We sell welding equipment from a catalogue to small fabrication shops and training schools.
They ask for a six-axis arc welding robot arm that they can bolt down, plug in and look after themselves.

1. It carries 6 kg at the tool flange, reaches 1.45 m from its first axis to the wrist centre, and returns to a point within 0.1 mm.
2. It serves two tables on opposite sides: half a turn in under 2 s with full load, and at least 300° of travel at the base.
3. It comes ready to weld, with torch, wire feeder and wire supply. The wire is 1.2 mm, on 15 kg spools 280 mm across and 100 mm wide with a 52 mm bore. A spool is changed without tools.
4. The torch's cable and hoses must not hang where clamps or workpieces catch them.
5. The welding source gives 350 A at 40% duty. That current must stay off the earthed structure.
6. Supply is 220 V, 3 kW. The air is at 0 to 45 °C, with dust, fume and spatter.
7. It stands on four M16 anchors on a 300 mm square. The tool flange follows ISO 9409-1-63-4-M6.
8. ISO 10218-1 applies. The load must not drop when power fails, and the first three axes must be stopped even if the control runs away.
9. With a full spool it weighs no more than 220 kg, since customers unload it with a small forklift.
10. Cables that wear out are changed on site with hand tools.
11. We plan 400 a year, at no more than €7,500 to make, welding kit included. Control cabinet and welding source are bought separately.
12. We are an ordinary machine builder with machining, sheet metal, welding and painting. Suppliers nearby do castings of every kind, forgings, extrusions, plastic and rubber mouldings, printed parts, gears, springs, electronics and cable sets.

# The design

**1. What each axis must hold**

The worst case is full stretch, with the 6 kg centred 100 mm beyond the flange. I estimate the links at 34 kg (lower arm), 29 kg (elbow with feeder), 12 kg (forearm) and 4 kg (wrist). About J2 that gives (34×0.29 + 29×0.61 + 12×0.96 + 4×1.33 + 6×1.53)×9.81 ≈ 525 N m. The other axes are worked out the same way, J6 with the load 100 mm off its axis.

| Axis | Needs | Gives, rated / peak | Drive |
|---|---|---|---|
| J1 | swing about 70 kg m² | 412 / 1,030 N m | 1.5 kW, 105:1 |
| J2 | 525 N m | 615 / 900, capped | 1.5 kW, 121:1 |
| J3 | 160 N m | 220 / 610 | 750 W, 108:1 |
| J4 | 18 N m | 90 / 180 | 750 W, 64:1 |
| J5 | 18 N m | 34 / 74 | 200 W, 80:1 |
| J6 | 6 N m | 12 / 35 | 200 W, 56:1 |

J2 holds its load within its rating, so a spring balancer would only add cost.

**2. Motors on the axis for the three big joints**

J1 to J3 use sealed cycloidal reducers whose own bearings carry the arm, each with its motor's pinion straight in the middle. A hollow J1 reducer would let the cables through the centre, but the motor would then need a place beside it and another gear stage. The cost aim decides against that, so the cables go round the outside.

**3. Getting 300° at the base**

The harness and the welding cable roll round J1 as two U-loops, in a ring room between radii of 102 and 147 mm. They run opposite ways so that their bows don't meet.

A fixed stop with a 40 mm buffer on each side falls short. Its 20 mm arm, two buffers and a 30 mm ear take up 130 mm at 116 mm radius, which is 64°, and leave 296°. So the stop trails: a tooth under the turret takes a paddle along for 11° each way before a buffer meets an ear in the base. The controller can then use ±175°.

**4. Iron low down, aluminium further out**

- The base is grey iron. No drive has to move it.
- The lower arm is a ductile iron box with 6 mm nominal walls. A356 has 72 GPa against 170, so it would need about 14 mm for the same stiffness and save only a tenth of the mass.
- Turret, elbow, forearm and wrist are A356-T6. Every kilogram in the last three loads J2.

**5. Where the wire goes**

A full spool weighs 16 kg. On the elbow it would add 16×9.81×0.576 = 90 N m to J2 and use up all of the 90 N m in hand, so it hangs on the turret.

The 4 kg feeder does go on the elbow, where it costs 23 N m. Beside the spool, it would need a torch package that also bends at J2 and J3. A telescopic conduit joins spool and feeder.

**6. A free way through forearm and wrist**

A torch cable laid over the forearm would catch on clamps, so it runs inside: through a 50 mm tube in J4, between the forearm's two beams, and through a 24 mm liner in J6. The power pin's 18 mm sleeve passes that liner.

Everything that drives the wrist stands beside this way or round it. Both 200 W motors lie crosswise in the forearm's root, and each drives a 9 mm timing belt in one beam. J5 has its strain wave unit at the far tip. J6 goes through mitre gears at the near pivot and a 32:60 spur pair to a hollow strain wave unit. A J6 motor on the wrist would save the mitre gears, but it is 60 mm square and 118 mm long and would have to stand beside the bore.

A 0.5 mm shim under the pivot sleeve sets the mitre gears' backlash.

**7. 350 A on an earthed arm**

At 40% duty the current is 350×√0.4 = 221 A rms. Four 16 mm² cables carry it to the feeder at 3.5 A/mm², and six 10 mm² ropes carry it on to the torch at 3.7 A/mm². A phenolic laminate adapter insulates the torch. A laminate pad and bushes insulate the feeder.

**8. Holding and stopping**

Every axis motor has a spring brake. J2's holds 12×121 = 1,450 N m against the 525 needed, J3's 4×108 = 432 against 160, J4's 4×64 = 256 against 18, J5's 1.3×80 = 104 against 18 and J6's 1.3×56 = 73 against 6. J1 and J2 end on 40 mm polyurethane buffers, J3 on a rubber ring round a steel core. Pins and notches give each joint its zero.

**Making, at 400 a year**

- *Base, links and J4 belt cover:* sand cast, then milled on seats and faces. A forearm cut from solid would start as a block of about 48 kg, and die-casting tools are too dear for this number. The shapes need draft, 3 mm of stock on machined faces and openings for the cores.
- *Bevel housing:* milled from 6061.
- *Shafts, sleeves and flanges:* turned. The J6 pinion and wheel are hobbed and induction hardened.
- *Lids, brackets, motor plates and stop rings:* laser-cut sheet and plate, bent where needed.
- *Forearm covers and spool guard:* vacuum formed, which needs only simple tools.
- *Bought:* servos, reducers, belts, bearings, mitre gears, feeder, torch, connectors and buffers.

**Assembly and service**

1. Fit the stop and the liner into the base, then lay in both cable loops.
2. Build the J1 drive into the turret and lower it on, feeding the cables up.
3. Add the J2 drive, the lower arm, and the elbow with J3 and J4.
4. Join the forearm, lead the wrist harness through J4, fit the bench-built wrist and shim its gears.
5. Fit the wrist motors and tension the belts by the slots in their plates.
6. Mount feeder and torch, thread the hose package, close the covers and hang the spool.

The wrist's leads are a harness of their own, plugged in the elbow's junction room, because J4 twists them.

**Check against the brief**

1. *Payload:* held at rest within every axis's rated torque, by calculation; in motion, to be tested. *Reach:* met; 175 + 576 + √(670² + 200²) = 1,450 mm. With a lower arm of 570 mm it would be 6 mm short. *Repeatability:* to be tested.
2. *Travel:* met, 350°. *Half turn:* about 1.3 s by estimate, to be tested.
3. *Ready to weld, spool change:* met. The 52 mm bore fits the 51.6 mm hub, whose nut turns by hand.
4. *Nothing to catch:* met through elbow, forearm and J6. In the fork at J5 the package lies open between the beams and bows as the wrist bends, which is to be tested. The welding cable runs in the open on the lower arm's far side. Its loose bows at J2 and J3 can catch, and so can those of the arm harness, which holds the gas hose, so all of them need a guard or a closer path.
5. *Insulation:* provided at both ends, to be tested.
6. *Supply, heat and dirt:* to be tested. The motors add up to 4.9 kW, so the controller, bought separately, must be set to plan moves within 3 kW.
7. *Anchors and flange:* met; four 18 mm holes on a 300 mm square, and four M6 on a 63 mm circle round a 40 mm recess.
8. *Holding the load:* met by the brakes' ratings. *Stops:* missed at J1 and J2, whose stops have yet to be sized for their blows and then tested; not shown at J3, where the blow on ring, core, screws and lugs has to be worked out before the test. *Standard:* to be tested, after a risk assessment that also covers J4 to J6, which have no hard stop.
9. *Mass:* 192 kg by estimate, to be weighed.
10. *Cables:* met for torch package and wrist harness, though the J6 motor comes out first to reach J5's plugs. Missed for the arm harness and the welding cable, which loop round J1 and need the turret hoisted off. The base needs an opening in its side, through liner and wall, to change both loops with the turret on, and a lid that continues the liner flush, since the loops slide there. Its size and its cost in stiffness have to be worked out, and a change of both loops tried.
11. *Cost:* not costed; bought parts, castings and labour have to be added up against the €7,500 before release. Sand castings, formed covers, laser-cut sheet and on-axis motors serve it.

Weak spots, all of them still open:

- The harness bends to about 56 mm radius at J1, where 7.5 × 9.6 mm = 72 mm is advisable for its thickest cable. It will wear sooner. The harness is also tight at J2, and the welding cable at J1 and J3. All these places need thinner cables or wider bends, which at J1 means a taller ring room, drawn before the patterns are ordered.
- The loop liner covers the plug hole in the base through which J1's grease would drain, so that grease is changed with the turret off. The liner needs a hole there with a flush plug.
- Near the ends of J5's travel the torch package is pressed to about 22 mm radius, which drags on the wire. Weld with J5 within ±90°. The buyer has yet to say whether that range is enough; if not, the fork must guide the package in a wider bend.
- A full-speed J1 runaway brings about 370 J of swing, 60 J of it from the motor's rotor, and 280 J of motor push into one buffer, a mean of about 32 kN over 20 mm. The push counts on no cap from the drive, so it is 18×105×0.85 = 1,610 N m. Tooth and screws, paddle, buffers and ears must be sized for that blow and proved at full load and speed; longer buffers would take some of the 50° of travel to spare.
- A full-speed J2 runaway at full stretch brings about 150 J of swing, 60 J from the motor's rotor, and (1,850 + 525)×0.02/0.185 = 260 J of motor push and weight into the rear buffer, a mean of about 24 kN over 20 mm. J2's buffers, their seats and the lower arm's walls where they meet must be sized for such a blow and proved too.
- J2's motor could bring 1,850 N m, which exceeds the 1,660 N m rating of J1's bearings. The arm's weight and thrust tilt them too, by up to about 700 N m by estimate, so the drive caps J2 at 900 N m. Together that is 1,600 N m, too close on an estimate: the tilt has to be worked out, and the cap lowered if need be. J2's brake is under no cap: when it stops the arm at speed it can bring up to 1,450 N m, which with that tilt makes 2,150 N m. Whether the bearings stand such stops, and a single overload if the cap fails, is for the reducer's maker to say.

The model that follows still has the closed base, the ring room and the stops of J1 to J3 as first drawn. All of these must be settled before the casting patterns are ordered, since J1's ears are cast with the base, J2's buffer seats with the turret and J3's lugs with the elbow. The stops' proof also holds up release, since the first three axes must be stopped even if the control runs away.

design.py (build123d, millimetres) builds the pieces and their assembly, and ends with product, the parts list, where each made piece names the folder of its shop programs. Its other words: bodies: what moves as one, the first standing still; joins: how the copies of a body hold; joints: a tree, each at 0 in the pose drawn; stops: copies that meet at the end of a range; couples: gears, screws, belts and cables; followers: pushed along until they touch; springs: their two ends; cables: drawn only; order: each copy with the way it comes from, and how far; show: about six seconds of the product at work; stands: false if it is held, hung or bolted down; mounted: what a wall, door or bench holds; pushed: stays until it is moved on; yearly: how many are made in a year; spec: the ratings, loads, sizes and flows of such a product; drives: what moves each axis; tools: tool points with their payload; harnesses: wires and cables with their ends, holds and runs, cut to length; tolerances: datums, sizes and fits that matter, by piece. Part 1 of 6:

FILE: design.py
"""Six-axis arc welding robot arm, 6 kg, 1.45 m, with a hollow wrist, wire spool, feeder and torch."""
import math
from functools import cache
from typing import NamedTuple

from build123d import *


# ---- Axes. The arm reaches toward -x, and the lower arm lies on the +y side.
SHOULDER_OUT, SHOULDER_UP = 175, 440
ARM_LENGTH = 576
ELBOW_RISE = 200
FOREARM_LENGTH = 670
FOREARM_PITCH, WRIST_PITCH = 1, 66

# ---- Shop practice
DRAFT = 1.2
STOCK = 3  # on machined faces of castings
FIT = 0.04  # off the diameter of a pilot
BOND = 0.03  # on the diameter of a seat, for retaining compound
PRESS, SLIDE = 0.01, 0.007  # on and off a bearing's journal; with h6 they give the fits k6 and g6
LEAD_IN, BREAK = 0.5, 0.4  # chamfers of fits, and of milled edges that a hand meets
REAMED = 0.2  # what a reamer takes off the diameter
LID, PANEL_SHEET = 2, 4  # sheet of all lids, and of the connector plate
PITCH = {3: 0.5, 4: 0.7, 5: 0.8, 6: 1, 8: 1.25, 10: 1.5, 12: 1.75, 16: 2}
TAP_DRILL = {3: 2.5, 4: 3.3, 5: 4.2, 6: 5, 8: 6.8, 10: 8.5}
CLEARANCE = {3: 3.4, 4: 4.5, 5: 5.5, 6: 6.6, 8: 9, 10: 11}
HEAD = {3: 5.5, 4: 7, 5: 8.5, 6: 10, 8: 13, 10: 16}
COUNTERBORE = {3: 6.5, 4: 8, 5: 10, 6: 11, 8: 15, 10: 18}
HEX_KEY = {3: 2.5, 4: 3, 5: 4, 6: 5, 8: 6, 10: 8}

# ---- Base
DRUM_R, DRUM_TOP, BASE_FLOOR = 161, 136, 14
ANCHOR_SQUARE, ANCHOR_D = 300, 18
FOOT_TIP, FOOT_WIDTH, FOOT_HEIGHT, FOOT_RIB, FOOT_BLEND = 238, 84, 26, 50, 14
BOX_END, BOX_HALF, BOX_TOP = 304, 86, 127
HATCH_X, HATCH_SIZE, HATCH_TOP = 239, (92, 144), 156
LOOP_IN, LOOP_OUT, LOOP_TOP = 102, 147, 233  # ring room in which the harness rolls round J1
# The harness rolls clockwise from its clamps and the welding cable anticlockwise, so that each keeps a part of the ring to itself
LOOP_R, LOOP_ENDS, WELD_LOOP_R, WELD_LOOP_ENDS = 125, (-24, -14), 128, (12, 50)  # radius of the clamps, and their bearings in base and turret
CURB_R, CURB_TOP = (97, 103), 50  # keeps the loop off the J1 stop
LINER_STEPS, LINER_END = ((31, 79), (120, 22), (328, 120)), 390.5  # from each bearing on, the liner reaches down to that height
LINER_TOP, LINER_SHEET, LINER_GAP, LINER_TRIM = 165, 0.8, 3, (0.8, 6)  # the trim's wall and depth
BRIDGE_R, BRIDGE_BEARINGS, BRIDGE = (98, 146), (7, 105.5), 5  # the plate on which the welding cable crosses the J1 stop
PEDESTAL_R, PEDESTAL_TOP = 67, 34.5
# The trailing stop of J1: a tooth on the turning reducer case takes a paddle along, until one of its buffers meets an ear in the base
STOP_BEARING, STOP_SWING = 56.25, 11  # where the paddle stands, in line with a case screw, and its free swing each way
STOP_RING_R, STOP_RING, STOP_TOOTH = 82, 15, (93, 22)  # tip and width of the tooth
TRAILER_Z, TRAILER, TRAILER_ARM = 18, 12, 44
PADDLE_R, PADDLE_TOP, PADDLE, TENON = (83, 138), 70, 20, (92, 126)
BUFFER_R, BUFFER_Z, EAR, EAR_TOP = 116, 50, 30, 73
BUFFER_D, BUFFER, BUFFER_STUD = 40, 40, 10  # polyurethane, at J1 and J2
DOWEL_R, DOWEL_D = 180, 10  # in the feet
DRAIN_CIRCLE, DRAIN_D, DRAIN_MOUTH = 250, 8, 24

# ---- Turret
DISC_R, DISC_Z, SKIRT_R, SKIRT_Z = 183, (150, 181), 156, (139, 243)
NECK_Z, NECK_PILOT, NECK_CIRCLE = 112, 174, 189
J1_SEAT_Z = 72
WEB_NEAR, WEB_FAR = -31, 35  # the uprights of turret and elbow
MOTOR_FACE_Y = -33
MOTOR_TO_SEAT = 46  # motor flange to reducer flange at J1 to J3
SEAT_Y = MOTOR_FACE_Y + MOTOR_TO_SEAT
SHOULDER_R = 107
HOUSE_X, HOUSE_Y, HOUSE_TOP, HOUSE_WALL = (-86, 88), (-112, 47), 330, 16
TAIL_END, TAIL_HALF = 228, 55
DUCT_FRONT, DUCT_NEAR, DUCT_FAR, DUCT_TOP = -145, 81, 160, 295
CLAMP_SHELF = (178, 186)  # under the upper clamps of the J1 loop
WELD_BOSS = 206  # top of the boss for the welding cable's upper clamp
REAR_STOP_AT, FRONT_STOP_AT, FRONT_STOP_SLOPE, NOTCH_FAR = (10, 92), (-134, 256), 50, 115  # seats of the J2 buffers
TOWER, TOWER_R, TOWER_WALL, TOWER_RIB = (-42, -125), 16.5, 5, 248  # where the J2 leads leave; bearing of the rib under it
FLANK_START, FLANK_ANGLE, FLANK_EDGE = -213, 33, 6  # from that x on, the near side flares out to the skirt
CRADLE_X, CRADLE_Z, POCKET_TOP, POCKET_RIB = -104, 345, 333, 10  # the notch for the J2 motor, and the pocket between the front ribs
TURRET_WALL = 9
BULKHEAD_X, BULKHEAD_WINDOW = -102, (-20, 282, 36)  # front of the wall that ties the upright down to the neck; y, z and diameter of the core's way through it

# ---- Lower arm, about J2. Rows: height, front, rear, near face.
ARM_ROWS = [(30, -102, 102, 43), (90, -94, 106, 48), (160, -79, 116, 54), (245, -67, 123, 55), (335, -63, 121, 55),
            (425, -69, 109, 55), (506, -75, 90, 55), (566, -67, 68, 55)]
ARM_NEAR, ARM_PARTING, ARM_FAR, ARM_WALL = 55, 84, 112, 6
HUB_NEAR, HUB_FAR, HUB_BLEND_R, ARM_TOP_R, ELBOW_R = 38, 113, 150, 71, 80
ARM_CABLE_X, ARM_CLIPS_Z = 28, (215, 391)
HUB_POCKETS = ((140, 83), (90, 67))  # diameter and floor of the screw pockets at J2 and J3
CAP_LAP, DISH = 11, 4.5
CHANNEL = (110, 66, 40, 206, 1.5)  # cable cover: width over all, width and height of the hat, length, sheet
J3_STOP_R, J3_STOP_ANGLE = 102, 82
J3_BUFFER, J3_BUFFER_Y = (86, 32), (38, 53)
J3_CORE, J3_CORE_SUNK, J3_LUG = (46, 24), 3, 26
ELBOW_HUB_FACE = 40

# ---- Elbow, about J3
BARREL_R, BARREL_FRONT, BARREL_REAR = 87, -205, -66
J4_FACE_X = -210
CHEST_FRONT, CHEST_REAR, CHEST_NEAR, CHEST_FAR = -188, -30, -62, 161
WING_FLOOR, LEDGE_TOP, LEDGE_END = 80, 88, 72
BELT_CASE_DEPTH, BELT_CASE_WALL = 42, 4
WING_REAR, HARNESS_Y, INLET_Z, OUTLET_Y, OUTLET_Z = -71, 124, 112, (-16, 12), 105
SIDE_LID_AT, SIDE_LID_SIZE = (-91, 88), (116, 72)
FAR_LID_AT, FAR_LID_SIZE = (-130, 134), (100, 66)
LEAD_HOLES = ((-72, 104), (-58, 73))  # J4 and J3 leads, in the side lid
SHELF_X, SHELF_Y, SHELF = (-2, 226), (-62, 48), 6

# ---- Forearm, about the wrist centre
NEAR_FACE, FAR_FACE = -98, 78
NEAR_TIP_R, FAR_TIP_R = 60, 55
NEAR_FLOOR, FAR_FLOOR = -78, 63  # of the belt rooms
NEAR_INSIDE, FORK_HALF, TIP_BOSS_Y = -71, 58, 42
ROOT_FACE = FOREARM_LENGTH + J4_FACE_X
ROOT_WALL, ROOT_R = 22, 81
RIM = 10
COVER_SHEET, NEAR_COVER_RISE, FAR_COVER_RISE = 2.2, 25, 27
WRIST_MOTOR_Z = 60
J5_MOTOR_Y, J6_MOTOR_Y, MOTOR_PLATE = 63, -88, {"J4": 6, "J5": 4, "J6": 4}
BELT_SLACK, BELT_PULL = 7.5, 1.5  # a wrist motor slides so far in, for its belt to pass the pulleys' flanges, and so far out
GUARD_TUBE, GUARD_SEAT, GUARD_COLLAR = (54, 50, 203), 14, (74, 4)  # its collar is caught between the forearm and the J4 reducer
HOSE_D, HOSE_BORE, HOSE_X = 38, 30, (95, 385)
HOSE_SLOT, HOSE_SLOT_ENDS = 22, (170, 280)  # its tip is slotted, so far below and on top, for the bow of the torch's hose package round J5

# ---- Wrist: lengths along J6 from the wrist centre
WRIST_R, WRIST_FRONT, WRIST_CAP = 55, 123, 5
CHEEK_Y, CHEEK_R, J5_PILOT = (25, 37), 46, 2.5
PINION_Y = -46
GEAR_MODULE, PINION_TEETH, WHEEL_TEETH, BEVEL_TEETH = 1, 32, 60, 24
BEVEL_BACK, BEVEL_FOOT = 22, 60
J6_FACE, FLANGE_FACE, MOUNT_BACK = 137, 153, 174
LINER_BORE, LINER_PILOT, LINER_CIRCLE, LINER_FLANGE = 24, 33, 39, 46
MOUNT_R, MOUNT_FRONT, BELLOWS_FRONT, HOLDER_FRONT = 50, 215, 241, 281
NECK_D, NECK_STRAIGHT, NECK_BEND, NECK_BEND_R, NECK_TAIL, NOZZLE_LENGTH = 19, 28, 15, 110, 42, 90

# ---- Wire supply
SPOOL_AT, SPOOL_D, SPOOL_Y, SPOOL_BORE = (125, 455), 280, (-145, -245), 52
BRACKET, CONDUIT_ARM = 8, 4
GUARD_R, GUARD_DEPTH, GUARD_SHEET, GUARD_OPEN = 163, 92, 1.5, 105
WIRE_SLOPE, WIRE_Y = 48, -205  # the wire as it leaves the spool
CONDUIT_FOLD, CONDUIT_ANGLE, CONDUIT_BEND = 127, 45, 6  # where the conduit arm bends round the spool's rim, by how much, and the inner radius
LEG_LENGTH, LEG_HEIGHT, LEG_TOP, LEG_SLOPE = 170, 60, 62, 15  # its leg: height of the upright end and of its top over the spindle, and its fall
TAB_WIDTH, TAB_REACH, TAB_HOLE, TAB_RELIEF = 26, 33, 21, 4  # the tab at the leg's tip, for the conduit's coupling
FEEDER_X, FEEDER_FOOT, FEEDER_PAD = 130, 9, 3  # from J3; its foot, and the insulation under it


class Motor(NamedTuple):
    """An AC servo with brake and encoder. Lengths run back from the flange's face."""
    square: float
    pilot: float
    circle: float
    screw: int
    flange: float
    shaft: float
    shaft_length: float
    stator_end: float
    brake_end: float
    end: float
    encoder: float


class Cycloid(NamedTuple):
    """A two-stage cycloidal reducer. Lengths run from the seat of its flange toward the output, but the pilot's toward the motor."""
    flange_d: float
    flange: float
    pilot_d: float
    pilot: float
    body: float
    carrier_d: float
    out: float
    case_circle: float
    carrier_circle: float
    motor: Motor


class Wave(NamedTuple):
    """A strain wave unit with its crossed roller bearing. Lengths run back from the output face."""
    out_d: float
    out_circle: float
    front_d: float
    flange_d: float
    flange: tuple
    case_circle: float
    rear_d: float
    rear: float
    shaft_d: float
    bore: float
    end_d: float
    end: float


class Belt(NamedTuple):
    """An HTD 5M belt drive: teeth of the driven pulley, the motor's pulley and the belt."""
    driven: int
    driver: int
    teeth: int

    @property
    def radii(self):
        return [n * BELT_PITCH / math.tau for n in (self.driven, self.driver)]

    @property
    def centres(self):
        r1, r2 = self.radii
        free = (self.teeth * BELT_PITCH - math.pi * (r1 + r2)) / 4
        return free + math.sqrt(free ** 2 - (r1 - r2) ** 2 / 2)


MOTOR_130 = Motor(130, 110, 145, 8, 14, 22, 55, 105, 145, 199, 84)
MOTOR_80 = Motor(80, 70, 90, 5, 8, 19, 35, 112, 163, 177, 68)
MOTOR_60 = Motor(60, 50, 70, 4, 8, 14, 30, 70, 100, 118, 54)
J1_GEAR = Cycloid(159, 20, 136, 24, 36, 118, 42, 148, 92, MOTOR_130)
J2_GEAR = Cycloid(189, 21, 160, 22, 45, 140, 52, 175, 112, MOTOR_130)
J3_GEAR = Cycloid(133, 19, 113, 24, 32, 94, 38, 123, 72, MOTOR_80)
J4_GEAR = Wave(110, 84, 138, 160, (20, 32), 149, 130, 80, 68, 56, 78, 94)
J5_GEAR = Wave(72, 62, 79, 94, (14, 22), 87, 64, 32, 10, 0, 10, 55)
J6_GEAR = Wave(68, 50, 82, 102, (14, 21), 93, 82, 51, 34, 29, 44, 58)
BELT_PITCH, BELT_WIDTH, BELT_BACK, BELT_LAND, BELT_TOOTH = 5, 9, 1.17, 0.57, 1.9
PULLEY_HUB, PULLEY_FLANGE, PULLEY_FACE = 7, 1, 11
PULLEY_MID = PULLEY_HUB + PULLEY_FLANGE + PULLEY_FACE / 2
J4_BELT, J5_BELT, J6_BELT = Belt(56, 44, 102), Belt(20, 20, 127), Belt(20, 20, 160)
J4_BELT_X, J5_BELT_Y, J6_BELT_Y = -45.5, 85.5, -108.5
J4_MOTOR_Y = -J4_BELT.centres
J4_SHAFT = J4_BELT_X - PULLEY_FACE / 2 - PULLEY_FLANGE - J4_FACE_X - J4_GEAR.end  # from wave generator to pulley
J4_SHOULDER = 37  # where its bearing sits
J5_MOTOR_X, J6_MOTOR_X = (math.sqrt(b.centres ** 2 - WRIST_MOTOR_Z ** 2) for b in (J5_BELT, J6_BELT))
CORD, CORD_DEPTH, CORD_WIDTH, CARRIER_SEAL = 2, 1.5, 2.8, 40  # O-rings of the reducers, squeezed 25%
MOTOR_CORD, MOTOR_CORD_DEPTH, MOTOR_CORD_WIDTH = 1.5, 1.15, 2  # O-rings under the motors' flanges, squeezed 23%
KEYS = {10: (3, 1.2), 14: (5, 2), 19: (6, 2.5), 22: (6, 2.5)}  # DIN 6885, by shaft: the key's width, and how far it stands out
KEY_START, SHAFT_KEY, FLAT = 8, 10, 0.5  # where a motor's key begins, the length of the wrist's keys, and the flats opposite them
SMALL_BEARING, PIVOT_BEARING, J4_BEARING = (10, 22, 6), (30, 42, 7), (75, 95, 10)  # 6900, 6806 and 6815, all sealed
SHIM = 0.5  # under the pivot sleeve; it sets the mitre gears' backlash
BASE_BUNDLE, ARM_BUNDLE, WRIST_BUNDLE, WELD_CABLE = 30, 22, 12, 18
ZERO_PIN, ZERO_NOTCH, ZERO_DEPTH = 6, 8, 4  # an axis is at its zero when a pin or a key enters both its links
CLIP_WALL, CLIP_WIDTH, CLIP_BOSS, CLIP_STUD = 2.5, 15, 4, 8


# ======== Frames and sketching tools

def facing(way, x=0.0, y=0.0, z=0.0):
    """A frame at (x, y, z) whose z points that way."""
    normal, across = {"+X": ((1, 0, 0), (0, 1, 0)), "-X": ((-1, 0, 0), (0, -1, 0)), "+Y": ((0, 1, 0), (1, 0, 0)),
                      "-Y": ((0, -1, 0), (1, 0, 0)), "+Z": ((0, 0, 1), (1, 0, 0)), "-Z": ((0, 0, -1), (1, 0, 0))}[way]
    return Plane((x, y, z), across, normal).location


FLOOR = Location()
SHOULDER = Pos(-SHOULDER_OUT, 0, SHOULDER_UP)
ELBOW = SHOULDER * Pos(0, 0, ARM_LENGTH) * Rot(0, FOREARM_PITCH, 0)
FOREARM = ELBOW * Pos(-FOREARM_LENGTH, 0, ELBOW_RISE)
WRIST = FOREARM * Rot(0, -WRIST_PITCH, 0)
FLIP = Rot(180, 0, 0)
UP = (Align.CENTER, Align.CENTER, Align.MIN)


def up(z):
    return Pos(0, 0, z)


def along_j6(length, y=0.0):
    return facing("-X", -length, y)


def polar(radius, degrees):
    return radius * math.cos(math.radians(degrees)), radius * math.sin(math.radians(degrees))


def ring(circle, count, start=None):
    """Points on a bolt circle; without a start they straddle the axes."""
    return [polar(circle / 2, (180 / count if start is None else start) + 360 * k / count) for k in range(count)]


def grid(xs, ys):
    return [(x, y) for x in xs for y in ys]


def rounds(corners, radius=0.0):
    """The circles (x, y, r) that round the corners (x, y[, r]) of an anticlockwise polygon; r is negative in a hollow corner."""
    circles = []
    for before, here, after in zip(corners[-1:] + corners[:-1], corners, corners[1:] + corners[:1]):
        p, r = Vector(here[:2]), here[2] if len(here) > 2 else radius
        a, b = (Vector(before[:2]) - p).normalized(), (Vector(after[:2]) - p).normalized()
        centre = p + (a + b) * (r / abs(a.cross(b).Z))
        circles.append((centre.X, centre.Y, math.copysign(r, -a.cross(b).Z)))
    return circles


def oblong(xs, ys, radius):
    return rounds([(xs[0], ys[0]), (xs[1], ys[0]), (xs[1], ys[1]), (xs[0], ys[1])], radius)


def panel(size, radius, at=(0, 0)):
    return oblong((at[0] - size[0] / 2, at[0] + size[0] / 2), (at[1] - size[1] / 2, at[1] + size[1] / 2), radius)


def mirrored(circles):
    """The same outline seen from the other side, for a frame that faces +Y or -Z."""
    return [(x, -y, r) for x, y, r in circles[::-1]]


def outline(circles, grow=0.0):
    """The sketch inside a band of lines and arcs that is drawn anticlockwise round circles (x, y, r)."""
    circles = [(Vector(x, y), r + grow) for x, y, r in circles]
    if len(circles) == 1:
        return Face(Wire.make_circle(circles[0][1], Plane(circles[0][0])))
    runs = []
    for (p, r), (q, s) in zip(circles, circles[1:] + circles[:1]):
        way = math.degrees(math.atan2((q - p).Y, (q - p).X) - math.acos((r - s) / (q - p).length))
        runs.append((p + Vector(polar(r, way)), q + Vector(polar(s, way)), way))
    edges = []
    for (p, r), last, run in zip(circles, runs[-1:] + runs[:-1], runs):
        if abs(r) > 1e-6:
            sweep = (run[2] - last[2]) % 360 - (360 if r < 0 else 0)
            edges.append(Edge.make_three_point_arc(last[1], p + Vector(polar(r, last[2] + sweep / 2)), run[0]))
        edges.append(Edge.make_line(run[0], run[1]))
    return Face(Wire(edges))


def prism(circles, at, height, mode=Mode.ADD):
    """Extrudes an outline from the frame's plane."""
    extrude(at * outline(circles), amount=height, dir=Plane(at).z_dir, mode=mode)


def spin(profile, at=FLOOR, mode=Mode.ADD, arc=360):
    """Revolves an anticlockwise profile of corners (r, z[, fillet]) about the frame's z."""
    revolve(at * Plane.XZ.location * outline(rounds(profile)), Axis(at.position, Plane(at).z_dir), arc, mode=mode)


def rod(d, z0, z1, at=FLOOR, mode=Mode.ADD):
    with Locations(at * up(z0)):
        Cylinder(d / 2, z1 - z0, align=UP, mode=mode)


def drafted(circles, at, height, back=0.0, edge=0.0, grow=0.0, draft=DRAFT):
    """A block that tapers from a parting at the frame's plane, height along z and back against it, with rounded edges."""
    halves = []
    for reach, flipped in ((height, False), (back, True)):
        if reach:
            half = Solid.extrude_taper(outline(circles, grow), (0, 0, reach), draft)
            if edge:
                half = half.fillet(edge, half.faces().sort_by(Axis.Z)[-1].edges())
            halves.append(half.mirror(Plane.XY) if flipped else half)
    return at * (halves[0].fuse(halves[1]) if len(halves) > 1 else halves[0])


def ruled(*sections):
    """A solid ruled through sections (circles, frame)."""
    return Solid.make_loft([at * outline(circles).outer_wire() for circles, at in sections], ruled=True)


CUT = Mode.SUBTRACT
SIDE = facing("-Y")  # sketches in x and z, drawn toward the viewer


# ======== The castings as poured: skin, with machining stock, and the room that the cores leave

FOOT_ANGLES = (45, 135, 225, 315)
ANCHOR_R = ANCHOR_SQUARE / math.sqrt(2)
NECK_SCREWS = ring(NECK_CIRCLE, 12)
STOP_STATION = Rot(0, 0, STOP_BEARING)
J1_ZERO, J1_ZERO_TOP = polar(172, 24), 143
J1_GREASE_BEARING, J1_GREASE_Z, J1_OUTLET_Z = 110, 8, 106  # grease goes in through the floor and leaves under the motor
DRAINS = ring(DRAIN_CIRCLE, 4) + grid((HATCH_X + 20,), (-45, 45))


@cache
def base_skin():
    ground, half = up(-STOCK), FOOT_WIDTH / 2
    flank = [(FOOT_TIP, half - 2, 26), (155, half + 1.5, FOOT_BLEND), (143, half + 28, 3)]
    with BuildPart() as foot:
        add(drafted(rounds([*mirrored(flank), *flank]), ground, FOOT_RIB + 8))
        prism(rounds([(130, FOOT_RIB + 8), (FOOT_TIP - 22, FOOT_HEIGHT + 1), (FOOT_TIP + 5, FOOT_HEIGHT + 1), (FOOT_TIP + 5, 70), (130, 70)]), SIDE * up(-80), 160, CUT)
        add(drafted(oblong((120, FOOT_TIP + 30), (10 - half, half - 10), 10), facing("-Z", z=FOOT_HEIGHT + 40), 40, edge=4, draft=4), mode=CUT)  # between the ribs
    with BuildPart() as skin:
        add(drafted([(0, 0, DRUM_R)], ground, DRUM_TOP + STOCK, edge=2))
        add(drafted(oblong((110, 200), (-BOX_HALF + 4, BOX_HALF - 4), 12), ground, BOX_TOP + STOCK - 2, edge=6))
        add(drafted(oblong((172, BOX_END + 5), (-BOX_HALF - 1, BOX_HALF + 1), 12), ground, BOX_TOP + STOCK, edge=5))
        add(drafted(panel(HATCH_SIZE, 8, (HATCH_X, 0)), up(BOX_TOP - 4), HATCH_TOP - BOX_TOP + 4 + STOCK, grow=1))
        add(drafted(oblong((-DRUM_R - 7, -140), (-16, 16), 5), ground, 25, edge=3))  # setting pad
        add(drafted([(*J1_ZERO, 10)], up(BOX_TOP - 10), J1_ZERO_TOP - BOX_TOP + 10, edge=2))  # boss for the zero pin
        add([Rot(0, 0, angle) * foot.part for angle in FOOT_ANGLES])
    return skin.part


BOX_MOUTH = oblong((-69, 69), (14, 114), 8)
HATCH_MOUTH = panel((HATCH_SIZE[0] - 22, HATCH_SIZE[1] - 22), 6, (HATCH_X, 0))


@cache
def base_room():
    top, step, ear = PEDESTAL_TOP + STOCK, TRAILER_Z + STOCK, PADDLE / 2 + BUFFER + EAR / 2
    with BuildPart() as room:
        spin([(0, top), (PEDESTAL_R + STOCK, top, 2), (PEDESTAL_R + STOCK, step, 2), (STOP_RING_R + 1, step, 2), (STOP_RING_R + 2, BASE_FLOOR, 2), (LOOP_OUT + 1, BASE_FLOOR, 6),
              (LOOP_OUT + 1, DRUM_TOP + 5), (0, DRUM_TOP + 5)])
        prism(oblong((-73, 73), (BASE_FLOOR - 2, BOX_TOP - 11), 6), facing("+X", 122), BOX_END - 122 - 20)
        prism(BOX_MOUTH, facing("+X", BOX_END - 25), 35)
        prism(HATCH_MOUTH, up(BOX_TOP - 15), HATCH_TOP - BOX_TOP + 25)
        for side in (-1, 1):  # ears of the J1 stop
            prism(panel((82, EAR), 3, (BUFFER_R + 8, side * ear)), STOP_STATION * Rot(0, 0, side * STOP_SWING), EAR_TOP, CUT)
        spin([(CURB_R[0], 0), (CURB_R[1], 0), (CURB_R[1], CURB_TOP, 2), (CURB_R[0], CURB_TOP, 2)], Rot(0, 0, STOP_BEARING + 43), CUT, 274)
        prism(oblong((STOP_RING_R - 4, LOOP_OUT + 4), (-9, 9), 2), Rot(0, 0, J1_GREASE_BEARING), TRAILER_Z - 0.5, CUT)  # over the grease passage
    return room.part


SHOULDER_SIDE = SHOULDER * SIDE
DUCT_PLAN = rounds([(DUCT_FRONT - 2, 0, 2), (154, 0, 2), (152, 61, 20), (71, DUCT_FAR, 30), (DUCT_FRONT + 2, DUCT_FAR, 8)])
SHOULDER_PAD = panel((136, 136), 22)
UPRIGHT = [(-SHOULDER_OUT, SHOULDER_UP, SHOULDER_R), (-258, 322, -30), (-153, 186, 12), (-92, 186, 12)]
FLANK = Plane(Pos(FLANK_START, WEB_NEAR) * Rot(0, 0, -FLANK_ANGLE) * SIDE)


def on_flank(x, depth):
    """The point at x that lies so deep under the flank."""
    angle = math.radians(FLANK_ANGLE)
    return x, WEB_NEAR - (x - FLANK_START) * math.tan(angle) + depth / math.cos(angle)


def prow():
    """The upright's front widens down to the disc, and its flank rises behind the motor as a gusset."""
    side = rounds([(-156, 174, 12), (TOWER[0] + 2, 174, 12), (TOWER[0], DUCT_TOP - 16, 12), (-74, HOUSE_TOP - 10, 20), (-78, 477, 7),
                   (CRADLE_X, 477, 7), (CRADLE_X, CRADLE_Z, 8), (-236, CRADLE_Z, 5)])
    with BuildPart() as flare:
        add(ruled((side, SIDE), (grown(side, -SKIRT_R * math.tan(math.radians(DRAFT))), SIDE * up(SKIRT_R))))
        split(bisect_by=FLANK, keep=Keep.BOTTOM)
        split(bisect_by=Plane(Pos(0, WEB_NEAR, SHOULDER_UP + 15) * Rot(38, 0, 0)), keep=Keep.BOTTOM)
        outer = [face for face in flare.faces() if face.normal_at().Y < -0.5]
        fillet([edge for face in outer for edge in face.edges() if edge.center().Y < WEB_NEAR], FLANK_EDGE)
    return flare.part


def lead_tower():
    """The flank runs out in a round nose, which blends into the motor's house; its top slopes for draft until it is milled."""
    (x, y), wall = TOWER, HOUSE_Y[0]
    plan = [(x, y, TOWER_R), (x + TOWER_R + 8.5, wall - 7.5, -8), (x + TOWER_R + 14, wall + 6, 5), (x - TOWER_R + 4, wall + 6, 5)]
    with BuildPart() as tower:
        prism(plan, up(LOOP_TOP + 1), DUCT_TOP - LOOP_TOP + 10)
        split(bisect_by=Plane(Pos(x, y, DUCT_TOP + 2) * Rot(2, 0, 0)), keep=Keep.BOTTOM)
        fillet(tower.faces().sort_by(Axis.Z)[-1].edges(), 4)
        spin([(0, DISC_Z[1] - 6), (8, DISC_Z[1] - 6), (8, SKIRT_Z[1] - 1, 7), (0, SKIRT_Z[1])], Pos(*polar(SKIRT_R - 4.5, TOWER_RIB)))
    return tower.part


@cache
def turret_skin():
    with BuildPart() as skin:
        spin([(0, SKIRT_Z[0] - 8), (SKIRT_R, SKIRT_Z[0]), (SKIRT_R, DISC_Z[0] - 1, 3), (DISC_R, DISC_Z[0] + 1, 3), (DISC_R, DISC_Z[1] - 1, 6),
              (SKIRT_R, DISC_Z[1] + 2, 5), (SKIRT_R, SKIRT_Z[1] - 2, 9), (90, SKIRT_Z[1] + 4), (0, SKIRT_Z[1] + 4)])
        rod(2 * LOOP_IN + 2, NECK_Z - STOCK - 1, SKIRT_Z[0])  # neck
        add(drafted(UPRIGHT, SIDE, -WEB_NEAR, WEB_FAR, 5))
        add(drafted(SHOULDER_PAD, SHOULDER_SIDE, STOCK - MOTOR_FACE_Y))
        add(prow())
        add(drafted(oblong(HOUSE_X, (215, HOUSE_TOP + 5), 9), SIDE, -HOUSE_Y[0], HOUSE_Y[1], 5))
        add(lead_tower())
        add(drafted(oblong((60, TAIL_END), (DISC_Z[1] - 6, DUCT_TOP + 5), 7), SIDE, TAIL_HALF, TAIL_HALF, 4))
        add(ruled((rounds([(-140, 0, 2), (145, 0, 2), (135, 55, 20), (60, 130, 30), (-118, 88, 8)]), up(192)),
                  (DUCT_PLAN, up(236)), (DUCT_PLAN, up(DUCT_TOP + 6) * Rot(-DRAFT, 0, 0))))  # cable duct, its rear
    return skin.part


MOTOR_WAY, LID_FRONT = MOTOR_130.square / 2 + 2.5, -70  # the J1 motor lifts out through the mouth
HOUSE_MOUTH = oblong((-MOTOR_WAY, MOTOR_WAY), (HOUSE_Y[0] + HOUSE_WALL, MOTOR_WAY), 22)
DUCT_MOUTH = rounds([(DUCT_FRONT + 12, DUCT_NEAR), (HOUSE_X[1] + 4, DUCT_NEAR), (HOUSE_X[1] + 4, 10 - TAIL_HALF), (TAIL_END - 12, 10 - TAIL_HALF),
                     (TAIL_END - 12, TAIL_HALF - 10), (150, TAIL_HALF - 10), (65, DUCT_FAR - TURRET_WALL, 20), (DUCT_FRONT + 12, DUCT_FAR - TURRET_WALL)], 6)
J2_STOPS = [Pos(*REAR_STOP_AT, DUCT_TOP), Pos(FRONT_STOP_AT[0], ARM_PARTING, FRONT_STOP_AT[1]) * Rot(0, -FRONT_STOP_SLOPE, 0)]


def stop_notch(depth=0.0):
    """The corner that the seat of the front J2 buffer cuts off the duct, in x and z; with a depth, the metal behind it too."""
    return rounds([tuple((J2_STOPS[1] * Pos(u, 0, w)).position)[::2] for u, w in ((-32, -depth), (82, -depth), (22, 55), (-32, 20))], 4)


def front_pocket():
    """Between the upright's ribs. It follows the flank, so that it opens as a triangle down to the disc."""
    near, far = WEB_NEAR + POCKET_RIB, WEB_FAR - POCKET_RIB
    mouth = [(-250, far, 1), (-250, near, 1), (FLANK_START + 3, near, 20)]
    return ruled(*[(rounds([*mouth, (*on_flank(x_near, POCKET_RIB), 5), (x_far, far, 4)]), up(z))
                   for z, x_near, x_far in ((DISC_Z[1] + 3, -150, -161), (POCKET_TOP, -166, -184))])


def prow_room():
    """The closed box under the upright and its prow, with all inside corners rounded"""
    room = ruled(*[(rounds([(x_far, 19), on_flank(x_near, 13), on_flank(BULKHEAD_X, 13), (BULKHEAD_X, 19)], 12), up(z))
                   for z, x_near, x_far in ((SKIRT_Z[1] + 7, -144, -157), (HOUSE_TOP - 12, -151, -168))])
    return room.fillet(8, room.faces().filter_by(Plane.XY).edges())


@cache
def turret_room():
    low, deck, relief = NECK_Z - STOCK, SKIRT_Z[1], (LOOP_OUT + 1 + LINER_GAP, LINER_TOP + LINER_TRIM[0] + LINER_GAP)
    with BuildPart() as room:
        spin([(0, low - 10), (relief[0], low - 10), (*relief, 2), (LOOP_OUT, relief[1] + 3), (LOOP_OUT, LOOP_TOP, 6), (LOOP_IN, LOOP_TOP, 6), (LOOP_IN, low), (84.5, low),
              (84.5, LOOP_TOP, 4), (0, LOOP_TOP)])
        prism(oblong((LOOP_IN - 12, SKIRT_R), (10 - TAIL_HALF, TAIL_HALF - 10), 2), up(CLAMP_SHELF[0]), CLAMP_SHELF[1] - CLAMP_SHELF[0], CUT)
        prism(oblong((LOOP_IN + 20, TAIL_END - 20), (11 - TAIL_HALF, TAIL_HALF - 11), 6), up(CLAMP_SHELF[1]), 60)  # a hand reaches the shelf from the duct's mouth
        prism(oblong((WELD_LOOP_R - 10, SKIRT_R), (-10, 10), 8), Rot(0, 0, WELD_LOOP_ENDS[1]) * up(CLAMP_SHELF[0]), WELD_BOSS - CLAMP_SHELF[0], CUT)
        prism(panel((2 * MOTOR_WAY, 2 * MOTOR_WAY), 22), up(LOOP_TOP - 12), 40)  # round the J1 motor
        prism(oblong((-MOTOR_WAY, HOUSE_X[1] - 11), (HOUSE_Y[0] + HOUSE_WALL, HOUSE_Y[1] - 12), 22), up(deck), HOUSE_TOP - deck - 14)
        prism(DUCT_MOUTH, up(deck + 1), DUCT_TOP - deck + 12)
        prism(rounds([(40, 50), (60, 40), (60, -42), (110, -42), (110, 85), (100, 95), (40, 95)], 6), up(deck + 1), 43)  # from the motor's house into the duct
        prism(oblong((SKIRT_R + 1, TAIL_END - 12.5), (10.5 - TAIL_HALF, TAIL_HALF - 10.5), 6), up(DISC_Z[1] + 4), 70)
        spin([(LOOP_IN + 1, LOOP_TOP - 8), (LOOP_OUT - 2, LOOP_TOP - 8), (LOOP_OUT - 2, deck + 5), (LOOP_IN + 1, deck + 5)], Rot(0, 0, -21), arc=86)  # the harness rises here
        prism([(TOWER[0], y, TOWER_R - TOWER_WALL) for y in (TOWER[1], -88)], up(deck + 1), DUCT_TOP - deck - 9)
        add(prow_room())
        rod(BULKHEAD_WINDOW[2], BULKHEAD_X - 5, 5 - MOTOR_WAY, facing("+X", 0, *BULKHEAD_WINDOW[:2]))
        prism(stop_notch(21), facing("-Y", y=NOTCH_FAR + 6), NOTCH_FAR + 6 - WEB_FAR, CUT)
        prism(stop_notch(), facing("-Y", y=NOTCH_FAR), NOTCH_FAR - WEB_FAR - 8)
        rod(BUFFER_D + 4, deck, DUCT_TOP + 20, Pos(*REAR_STOP_AT), CUT)  # pillar under the rear J2 buffer
        prism(HOUSE_MOUTH, up(deck + 2), HOUSE_TOP - deck + 10)
        prism(oblong((LID_FRONT - 3.5, -40), (HOUSE_TOP - 1.5, HOUSE_TOP + 20), 6), facing("-Y", y=HOUSE_Y[1] + 8), HOUSE_Y[1] + 88)  # ledges for the lid's front edge and its apron
        prism(oblong((LID_FRONT - 16, -40), (DUCT_TOP - 1.5, DUCT_TOP + 30), 15), facing("-Y", y=HOUSE_Y[1] + 8), 7.5)
        rod(MOTOR_130.pilot - 2 * STOCK, -WEB_FAR - 5, 42, SHOULDER_SIDE)
        rod(J2_GEAR.pilot_d - 2 * STOCK, -WEB_FAR - 5, J2_GEAR.pilot - SEAT_Y - 1, SHOULDER_SIDE)
        rod(J2_GEAR.flange_d - 4, -WEB_FAR - 5, -SEAT_Y - STOCK, SHOULDER_SIDE)
        add(front_pocket())
    return room.part


def arm_section(z, front, rear, near, wall=0):
    corners = [(front + 8, near, 8), (rear - 8, near, 8), (rear + 2, ARM_PARTING, 40), (rear - 12, ARM_FAR, 14),
               (front + 12, ARM_FAR, 14), (front - 2, ARM_PARTING, 40)]
    return up(z) * outline(rounds(corners), -wall)


ARM_SIDE = facing("-Y", y=ARM_PARTING)
ARM_HUBS = ((0, SHOULDER_R, J2_GEAR), (ARM_LENGTH, ARM_TOP_R, J3_GEAR))
HUB_RECESSES = (J2_GEAR.flange_d + 5, J3_GEAR.pilot_d + 5)
ARM_WINDOWS = [panel((50, 60), 20, (ARM_CABLE_X, z)) for z in (262, 338)]  # core prints


@cache
def arm_skin():
    with BuildPart() as skin:
        loft([arm_section(*row) for row in ARM_ROWS])
        for z, radius, _ in ARM_HUBS:
            spin([(0, HUB_NEAR), (radius, HUB_NEAR, 3), (radius + 1, ARM_PARTING), (radius, HUB_FAR, 14), (0, HUB_FAR)], facing("+Y", z=z))
        with BuildPart():  # the shoulder's hub runs out into the arm's face in a cone
            spin([(0, HUB_NEAR + 3), (SHOULDER_R - 2, HUB_NEAR + 3), (HUB_BLEND_R, ARM_NEAR), (0, ARM_NEAR)], facing("+Y"))
            add(drafted(rounds([(-92, 50), (95, 50), (104, 170), (-64, 170)], 12), facing("-Y", y=ARM_NEAR + 3), 20, draft=20), mode=Mode.INTERSECT)
        add(drafted([(-79, 512, 6), (-60, 456, 6), (-60, 551, 6)], ARM_SIDE, 12, 12, 3))  # boss at the elbow
    return skin.part


@cache
def arm_room():
    with BuildPart() as room:
        loft([arm_section(*row, ARM_WALL) for row in ARM_ROWS])
        for z, radius, _ in ARM_HUBS:
            rod(2 * radius + 4, 0, 130, facing("+Y", z=z), CUT)
        for z in ARM_CLIPS_Z:  # pads for the screws of clips and cover
            prism(panel((116, 24), 8, (ARM_CABLE_X, z)), facing("-Y", y=ARM_FAR), 17, CUT)
        prism(panel((62, 48), 8, (0, ARM_LENGTH - J3_STOP_R + 6)), facing("-Y", y=ARM_PARTING), ARM_PARTING - ARM_NEAR, CUT)  # and for the J3 stop
        for window in ARM_WINDOWS:
            prism(window, facing("-Y", y=ARM_FAR + 5), 16)
        for (z, _, gear), recess, (d, floor) in zip(ARM_HUBS, HUB_RECESSES, HUB_POCKETS):
            add(drafted([(0, 0, recess / 2 - 2)], facing("+Y", y=HUB_NEAR - 5, z=z), SEAT_Y + gear.body + 4 - HUB_NEAR, edge=3, draft=2))
            add(drafted([(0, 0, d / 2 - 2)], facing("-Y", y=HUB_FAR + 5, z=z), HUB_FAR + 5 - floor - STOCK, edge=4, draft=2))
            for at in (facing("+Y", y=SEAT_Y + gear.out, z=z), facing("-Y", y=floor, z=z)):
                spin([(0, -11), (15, -11), (10, DISH, 2), (0, DISH)], at)  # dish for the grease plug
    return room.part


J4_AXIS = facing("+X", z=ELBOW_RISE)
BELT_CASE = [(0, 0, 68), (J4_MOTOR_Y - 44, 33, 20), (J4_MOTOR_Y - 44, -33, 20)]
J4_WINDOW = panel((85, 83), 6, (J4_MOTOR_Y, 0))
ELBOW_RECESS = rounds([(-185, 36), (-100, -48), (-80, -22), (-122, 36)], 6)


def j3_lug(side, root=J3_STOP_R - J3_BUFFER[1] / 2):
    """The outline of the lug that meets the J3 buffer at the front (-1) or the rear (1) of the elbow."""
    face, turned = J3_BUFFER[0] / 2 - 1, Rot(0, 0, side * J3_STOP_ANGLE)
    upright = oblong(sorted((side * face, side * (face + J3_LUG))), (-J3_STOP_R - J3_BUFFER[1] / 2 - 2, -root), 5)
    return [(*tuple((turned * Pos(x, z)).position)[:2], r) for x, z, r in upright]


@cache
def elbow_skin():
    front, rear, tip = BARREL_FRONT - STOCK, BARREL_REAR + STOCK, J4_MOTOR_Y - 70
    with BuildPart() as case:  # back wall of the J4 belt case
        prism(BELT_CASE, J4_AXIS * up(BARREL_REAR - 25), 40)
        prism(rounds([(rear - 15, tip), (rear - 1, tip), (rear + 3.5, 0), (rear + 1, 90), (rear - 15, 90), (rear - 19.5, 0)]), up(100), 220, Mode.INTERSECT)
    with BuildPart() as skin:
        add(drafted([(0, 0, ELBOW_R - 1), (LEDGE_END - 8, 76, 8), (-150, 76, 8), (-160, 52, 8)], SIDE, -WEB_NEAR, WEB_FAR, 4))  # upright
        add(drafted(panel((84, 84), 10), SIDE, STOCK - MOTOR_FACE_Y))
        add(drafted(rounds([(CHEST_FRONT, 103), (-160, 47), (CHEST_REAR + 2, 47), (CHEST_REAR + 2, 129), (-72, 129), (-72, 175), (CHEST_FRONT, 175)], 7), SIDE, -CHEST_NEAR, WEB_FAR - 1, 4))
        add(drafted(rounds([(CHEST_FRONT - 1, 102), (-172, WING_FLOOR - 3), (WING_REAR, WING_FLOOR - 3), (WING_REAR, 178), (CHEST_FRONT - 1, 178)], 9), SIDE, 0, CHEST_FAR, 4))  # wing over the lower arm
        add(drafted(oblong((-50, LEDGE_END + 2), (LEDGE_TOP - 17, LEDGE_TOP + 4), 6), SIDE, -CHEST_NEAR - 1, WEB_FAR + 1, 3))  # ledge for the shelf
        add([drafted(j3_lug(side), SIDE, 0, ARM_NEAR - 3, 2) for side in (-1, 1)])
        add(drafted(j3_lug(1, 40), SIDE, 0, WEB_FAR - 1, 3, grow=4))  # carries the rear lug
        spin([(0, front - 4), (BARREL_R, front + 1, 3), (BARREL_R, rear - 1, 3), (0, rear + 3)], J4_AXIS)
        for x in (-138, -80):  # pads for a cable support
            add(drafted(oblong((x - 9, x + 9), (ELBOW_RISE + 20, ELBOW_RISE + BARREL_R + 1), 6), SIDE, 82, 82, 3))
        add(case.part)
    return skin.part


SIDE_MOUTH = panel((SIDE_LID_SIZE[0] - 20, SIDE_LID_SIZE[1] - 20), 8, SIDE_LID_AT)
FAR_MOUTH = panel((FAR_LID_SIZE[0] - 20, FAR_LID_SIZE[1] - 20), 8, FAR_LID_AT)


@cache
def elbow_room():
    seat = J4_FACE_X + J4_GEAR.flange[1]
    with BuildPart() as room:  # junction room
        prism(rounds([(-178, 105), (-153, 56), (CHEST_REAR - 8, 56), (CHEST_REAR - 8, 121), (-82, 121), (-82, 142), (-178, 142)], 5), facing("-Y", y=26), 73)
        prism(rounds([(-177, 107), (-164, WING_FLOOR + 8), (WING_REAR - 11, WING_FLOOR + 8), (WING_REAR - 11, 166), (-177, 166)], 5), facing("-Y", y=CHEST_FAR - 14), 130)
        rod(2 * BARREL_R - 6, BARREL_FRONT, seat + 22, J4_AXIS, CUT)
        rod(J4_GEAR.rear_d + 20, seat, BARREL_REAR, J4_AXIS, CUT)
        rod(2 * ELBOW_R - 8, -40, 24, SIDE, CUT)
        prism(SIDE_MOUTH, facing("-Y", y=-40), 27)
        prism(FAR_MOUTH, facing("-Y", y=CHEST_FAR + 5), 25)
        rod(J4_GEAR.flange_d - 4, BARREL_FRONT - 12, seat - STOCK, J4_AXIS)
        rod(J4_GEAR.rear_d - 2 * STOCK, BARREL_FRONT, seat + 30, J4_AXIS)
        rod(J4_GEAR.rear_d + 4, seat + 24, BARREL_REAR - 16, J4_AXIS)
        rod(J4_BEARING[1] - 2 * STOCK, seat, BARREL_REAR + 12, J4_AXIS)
        prism(J4_WINDOW, J4_AXIS * up(BARREL_REAR - 22), 34)
        rod(MOTOR_80.pilot - 2 * STOCK, -WEB_FAR - 5, 41, SIDE)
        rod(J3_GEAR.pilot_d - 2 * STOCK, -WEB_FAR - 5, J3_GEAR.pilot - SEAT_Y - 1, SIDE)
        rod(J3_GEAR.flange_d - 4, -WEB_FAR - 5, -SEAT_Y - STOCK, SIDE)
        prism(ELBOW_RECESS, SIDE * up(-23), 42)  # between the upright's ribs
    return room.part


def beam(tip):
    """The outline of a forearm beam and its cover, with that radius round J5."""
    return [(0, 0, tip), (tip + 12, -80, -45), (262, -72, -80), (388, 22, 16), (382, 68, 22), (366, 81, 22), (296, -291, 400), (tip - 28, 103, -46)]


def belly(x, near, far, low, high, fullness):
    """A section of the forearm's underside."""
    radius = min(far - near, high - low) / 2 * fullness
    return facing("+X", x) * outline(oblong((near, far), (low, high), radius))


BELLY_ROWS = [(40, -90, 75, -36, 20, 0.6), (100, -92, 76, -31, 30, 0.7), (165, -95, 77, -29, 40, 0.85), (235, -96, 77, -32, 50, 0.92),
              (300, -92, 77, -44, 60, 0.95), (350, -84, 76, -62, 68, 0.97), (395, -76, 75, -73, 73, 0.98), (445, -75, 75, -75, 75, 0.98)]


@cache
def forearm_skin():
    root = ROOT_FACE + STOCK
    with BuildPart() as skin:
        add(drafted(beam(NEAR_TIP_R), SIDE, STOCK - NEAR_FACE, grow=2))
        add(drafted(beam(FAR_TIP_R), SIDE, 0, FAR_FACE + STOCK, grow=2, draft=1.5))
        loft([belly(*row) for row in BELLY_ROWS])
        spin([(0, ROOT_FACE - ROOT_WALL - 4), (ROOT_R, ROOT_FACE - ROOT_WALL + 2, 4), (ROOT_R, root + 2), (0, root + 6)], facing("+X"))
    return skin.part


BRIDGE_FRONT, BRIDGE_NOSE, TUNNEL_TOP, MOTOR_ROOM_FAR = 205, 6, 23, 52
J5_WINDOW, J6_WINDOW = (oblong((x - 31 - BELT_SLACK, x + 33), (WRIST_MOTOR_Z - 31.5, WRIST_MOTOR_Z + 31.5), 4) for x in (J5_MOTOR_X, J6_MOTOR_X))
SERVICE_WINDOW = rounds([(340, 31), (392, 31), (390, 74), (374, 88), (340, 88)], 6)  # for the J6 motor's plugs; those of J5 are reached through J6's window
HOSE_RING = (HOSE_X[1] - 14, HOSE_X[1])
RIM_FILLET = 6  # the far beam's rim is fed along it as the casting freezes
LEAD_WAY, LEAD_WAY_D = (408, 22), 30  # where the motors' cables come up into their room
ACCESS_D, ACCESS = 14, [p for p in ring(J4_GEAR.out_circle, 8) if p[1] > TUNNEL_TOP]  # for the driver


@cache
def forearm_room():
    wall = ROOT_FACE - ROOT_WALL
    near = [(-80, NEAR_INSIDE), (150, NEAR_INSIDE, 60), (215, -FORK_HALF, 60)]
    with BuildPart() as fork:
        prism(rounds([*near, (wall - 18, -FORK_HALF, 55), (wall - 18, FORK_HALF, 55), (-80, FORK_HALF)]), up(-100), 100 + TUNNEL_TOP)
        prism(oblong((-48, 48), (-50, TUNNEL_TOP + 0.5), 3)[2:] + [(-18, -20, 30), (18, -20, 30)], facing("+X", 350), wall - 350)  # room for the heads of the J4 screws
        prism(rounds([*near[:2], (BRIDGE_FRONT, -FORK_HALF - 2, 12), (BRIDGE_FRONT, FORK_HALF, 12), (-80, FORK_HALF)]), up(0), 130)
        nose = [(BRIDGE_FRONT - 1, 0), (BRIDGE_FRONT + 12, 0), (BRIDGE_FRONT + 12, TUNNEL_TOP), (BRIDGE_FRONT, TUNNEL_TOP, BRIDGE_NOSE), (BRIDGE_FRONT, TUNNEL_TOP + 12), (BRIDGE_FRONT - 1, TUNNEL_TOP + 12)]
        prism(rounds(nose), facing("-Y", y=FORK_HALF - 14), 2 * FORK_HALF - 28)  # the torch's hose package bows round this edge
        rod(2 * FAR_TIP_R - 2, TIP_BOSS_Y, 70, facing("+Y"), CUT)
        prism([(0, 0, HOSE_D / 2 + 6), (0, 30, HOSE_D / 2 + 4)], facing("+X", HOSE_RING[0]), HOSE_RING[1] - HOSE_RING[0], CUT)
        rod(HOSE_D - 2 * STOCK, HOSE_RING[0] - 1, HOSE_RING[1] + 1, facing("+X"))
    with BuildPart() as room:
        add(fork.part)
        extrude(facing("-Y", y=NEAR_FLOOR) * outline(beam(NEAR_TIP_R), -RIM + 1), amount=30)
        with BuildPart() as far_room:
            extrude(facing("-Y", y=FAR_FLOOR + 25) * outline(beam(FAR_TIP_R), -RIM + 1), amount=25)
            fillet(far_room.edges().group_by(Axis.Y)[0], RIM_FILLET)
        prism(panel((120, 110), 5, (J6_MOTOR_X + 4, WRIST_MOTOR_Z)), facing("-Y", y=NEAR_FLOOR + 2), 4 + NEAR_FLOOR - J6_MOTOR_Y, CUT)  # pads for the motor plates
        prism(panel((104, 120), 5, (J5_MOTOR_X - 5, WRIST_MOTOR_Z)), facing("-Y", y=J5_MOTOR_Y + 2), 4, CUT)
        rod(2 * NEAR_TIP_R - 26, -NEAR_FLOOR - 1, 2 - NEAR_FLOOR, SIDE, CUT)  # stock under the pivot sleeve
        prism(rounds([(BRIDGE_FRONT + 6, 28), (396, 28), (396, 80), (372, 95), (290, 102), (BRIDGE_FRONT + 6, 90)], 4), facing("-Y", y=MOTOR_ROOM_FAR), MOTOR_ROOM_FAR - NEAR_INSIDE)  # motor room
        prism(rounds([(-42, 28.5), (42, 28.5), (42, 52), (20, 64), (-20, 64), (-42, 52)], 4), facing("+X", 390), wall - 390)
        rod(LEAD_WAY_D, TUNNEL_TOP - 2, TUNNEL_TOP + 8, Pos(*LEAD_WAY))
        for window in (J5_WINDOW, SERVICE_WINDOW):
            prism(window, facing("-Y", y=FAR_FACE), 30)
        prism(J6_WINDOW, facing("-Y", y=-65), 32)
        rod(GUARD_TUBE[1] - 5, wall - 2, ROOT_FACE + 16, facing("+X"))
        rod(J5_GEAR.front_d - 2 * STOCK, 30, FAR_FACE, facing("+Y"))
        rod(J5_GEAR.out_d - 2 * STOCK, 60, 90, SIDE)
        for y, z in ACCESS:
            rod(ACCESS_D, BRIDGE_FRONT - 2, BRIDGE_FRONT + 10, facing("+X", 0, y, z))
    return room.part


LOBE = [(44, -31, 10), (57, -18, 10), (38, 0, 30), (57, 18, 10), (44, 31, 10)]  # seen from the tool; it holds the J6 pinion
WRIST_PLAN = [(0, 0, WRIST_R), *LOBE]

WAIST_PLAN, WAIST = [(0, 0, WRIST_R - 4), (46, -18, 10), (56, -9, 10), (46, 0, 22), (56, 9, 10), (46, 18, 10)], (76, 86)  # and where it widens


@cache
def wrist_skin():
    front = WRIST_FRONT + 2
    with BuildPart() as skin:
        add(ruled((WAIST_PLAN, along_j6(BEVEL_FOOT - 6)), (WAIST_PLAN, along_j6(WAIST[0])), (WRIST_PLAN, along_j6(WAIST[1])), (WRIST_PLAN, along_j6(front + 5))))
        prism(rounds([(-front - 1.5, 0), (-front, -65), (2 - BEVEL_FOOT, -65), (3.5 - BEVEL_FOOT, 0), (2 - BEVEL_FOOT, 65), (-front, 65)]), SIDE * up(-80), 160, Mode.INTERSECT)
        with BuildPart():  # cheek
            prism([(0, 0, CHEEK_R), (-44, 50, -18), (-66, 26, 3), (-66, -26, 3), (-44, -50, -18)], facing("-Y", y=CHEEK_Y[1] + 6), 24)
            prism(rounds([(CHEEK_Y[0] - 1.2, 0), (CHEEK_Y[0], -50), (CHEEK_Y[1] + 4.3, -50), (CHEEK_Y[1] + 5.5, 0), (CHEEK_Y[1] + 4.3, 50), (CHEEK_Y[0], 50)]),
                  facing("+X", -80), 140, Mode.INTERSECT)
    return skin.part


@cache
def wrist_room():
    with BuildPart() as room:
        rod(WHEEL_TEETH * GEAR_MODULE, 70, WRIST_FRONT, along_j6(0))
        rod(J6_GEAR.rear_d - 2 * STOCK, J6_FACE - J6_GEAR.rear + 2, WRIST_FRONT + 10, along_j6(0))
    return room.part


BELT_COVER_BOSSES = [(42, 46), (42, -46), (-62, 56), (-62, -56)]


@cache
def belt_cover_skin():
    return drafted(BELT_CASE, up(-STOCK), BELT_CASE_DEPTH + STOCK, edge=5, grow=1, draft=1.5)


@cache
def belt_cover_room():
    with BuildPart() as room:
        add(drafted(BELT_CASE, up(-STOCK - 1), BELT_CASE_DEPTH + STOCK + 1 - BELT_CASE_WALL, edge=3, grow=1 - BELT_CASE_WALL, draft=1.5))
        for x, y in BELT_COVER_BOSSES:
            add(drafted([(x, -y, 6.5)], facing("-Z", z=BELT_CASE_DEPTH), BELT_CASE_DEPTH + 6, draft=1.5), mode=CUT)
    return room.part


def cover_form(circles, rise, wall=0.0):
    """The raised middle of a side cover; with a wall, the tool that it is formed over."""
    return drafted(circles, FLOOR, rise - wall, edge=4.5 - wall, grow=2 - RIM - wall, draft=5)


# ======== Where the pieces lie

def turn(degrees):
    return Rot(0, 0, degrees)


def half_pitch(belt):
    """How far the motor's pulley is turned to take the belt's teeth."""
    return turn(belt.teeth % 2 * 180 / belt.driver)


J1_SEAT, J2_SEAT, J3_SEAT = facing("-Z", z=J1_SEAT_Z), SHOULDER * facing("+Y", y=SEAT_Y), ELBOW * facing("+Y", y=SEAT_Y)
J4_UNIT = ELBOW * facing("-X", J4_FACE_X, 0, ELBOW_RISE)
J5_UNIT = FOREARM * facing("-Y", y=CHEEK_Y[1])
J6_UNIT = WRIST * along_j6(J6_FACE)
TORCH = WRIST * along_j6(0)
J5_SLOPE, J6_SLOPE = (math.degrees(math.atan2(WRIST_MOTOR_Z, x)) for x in (J5_MOTOR_X, J6_MOTOR_X))
J4_RUN = ELBOW * J4_AXIS * up(J4_BELT_X) * turn(180)  # belts: at the driven pulley, x toward the motor
J5_RUN = FOREARM * facing("+Y", y=J5_BELT_Y) * turn(-J5_SLOPE)
J6_RUN = FOREARM * facing("-Y", y=J6_BELT_Y) * turn(J6_SLOPE)
J1_MOTOR = J1_SEAT * up(-MOTOR_TO_SEAT) * turn(-90)  # motors: at the flange, z along the shaft, y toward the sockets
J2_MOTOR, J3_MOTOR = (seat * up(-MOTOR_TO_SEAT) * turn(180) for seat in (J2_SEAT, J3_SEAT))
J4_PLATE = ELBOW * J4_AXIS * Pos(J4_MOTOR_Y, 0, BARREL_REAR)
J5_PLATE = FOREARM * facing("+Y", J5_MOTOR_X, J5_MOTOR_Y, WRIST_MOTOR_Z)
J6_PLATE = FOREARM * facing("-Y", J6_MOTOR_X, J6_MOTOR_Y, WRIST_MOTOR_Z)
J4_MOTOR, J5_MOTOR, J6_MOTOR = J4_PLATE * turn(180), J5_PLATE * turn(-90), J6_PLATE * turn(-90)
J4_ROTOR = J4_PLATE * turn(180) * half_pitch(J4_BELT)
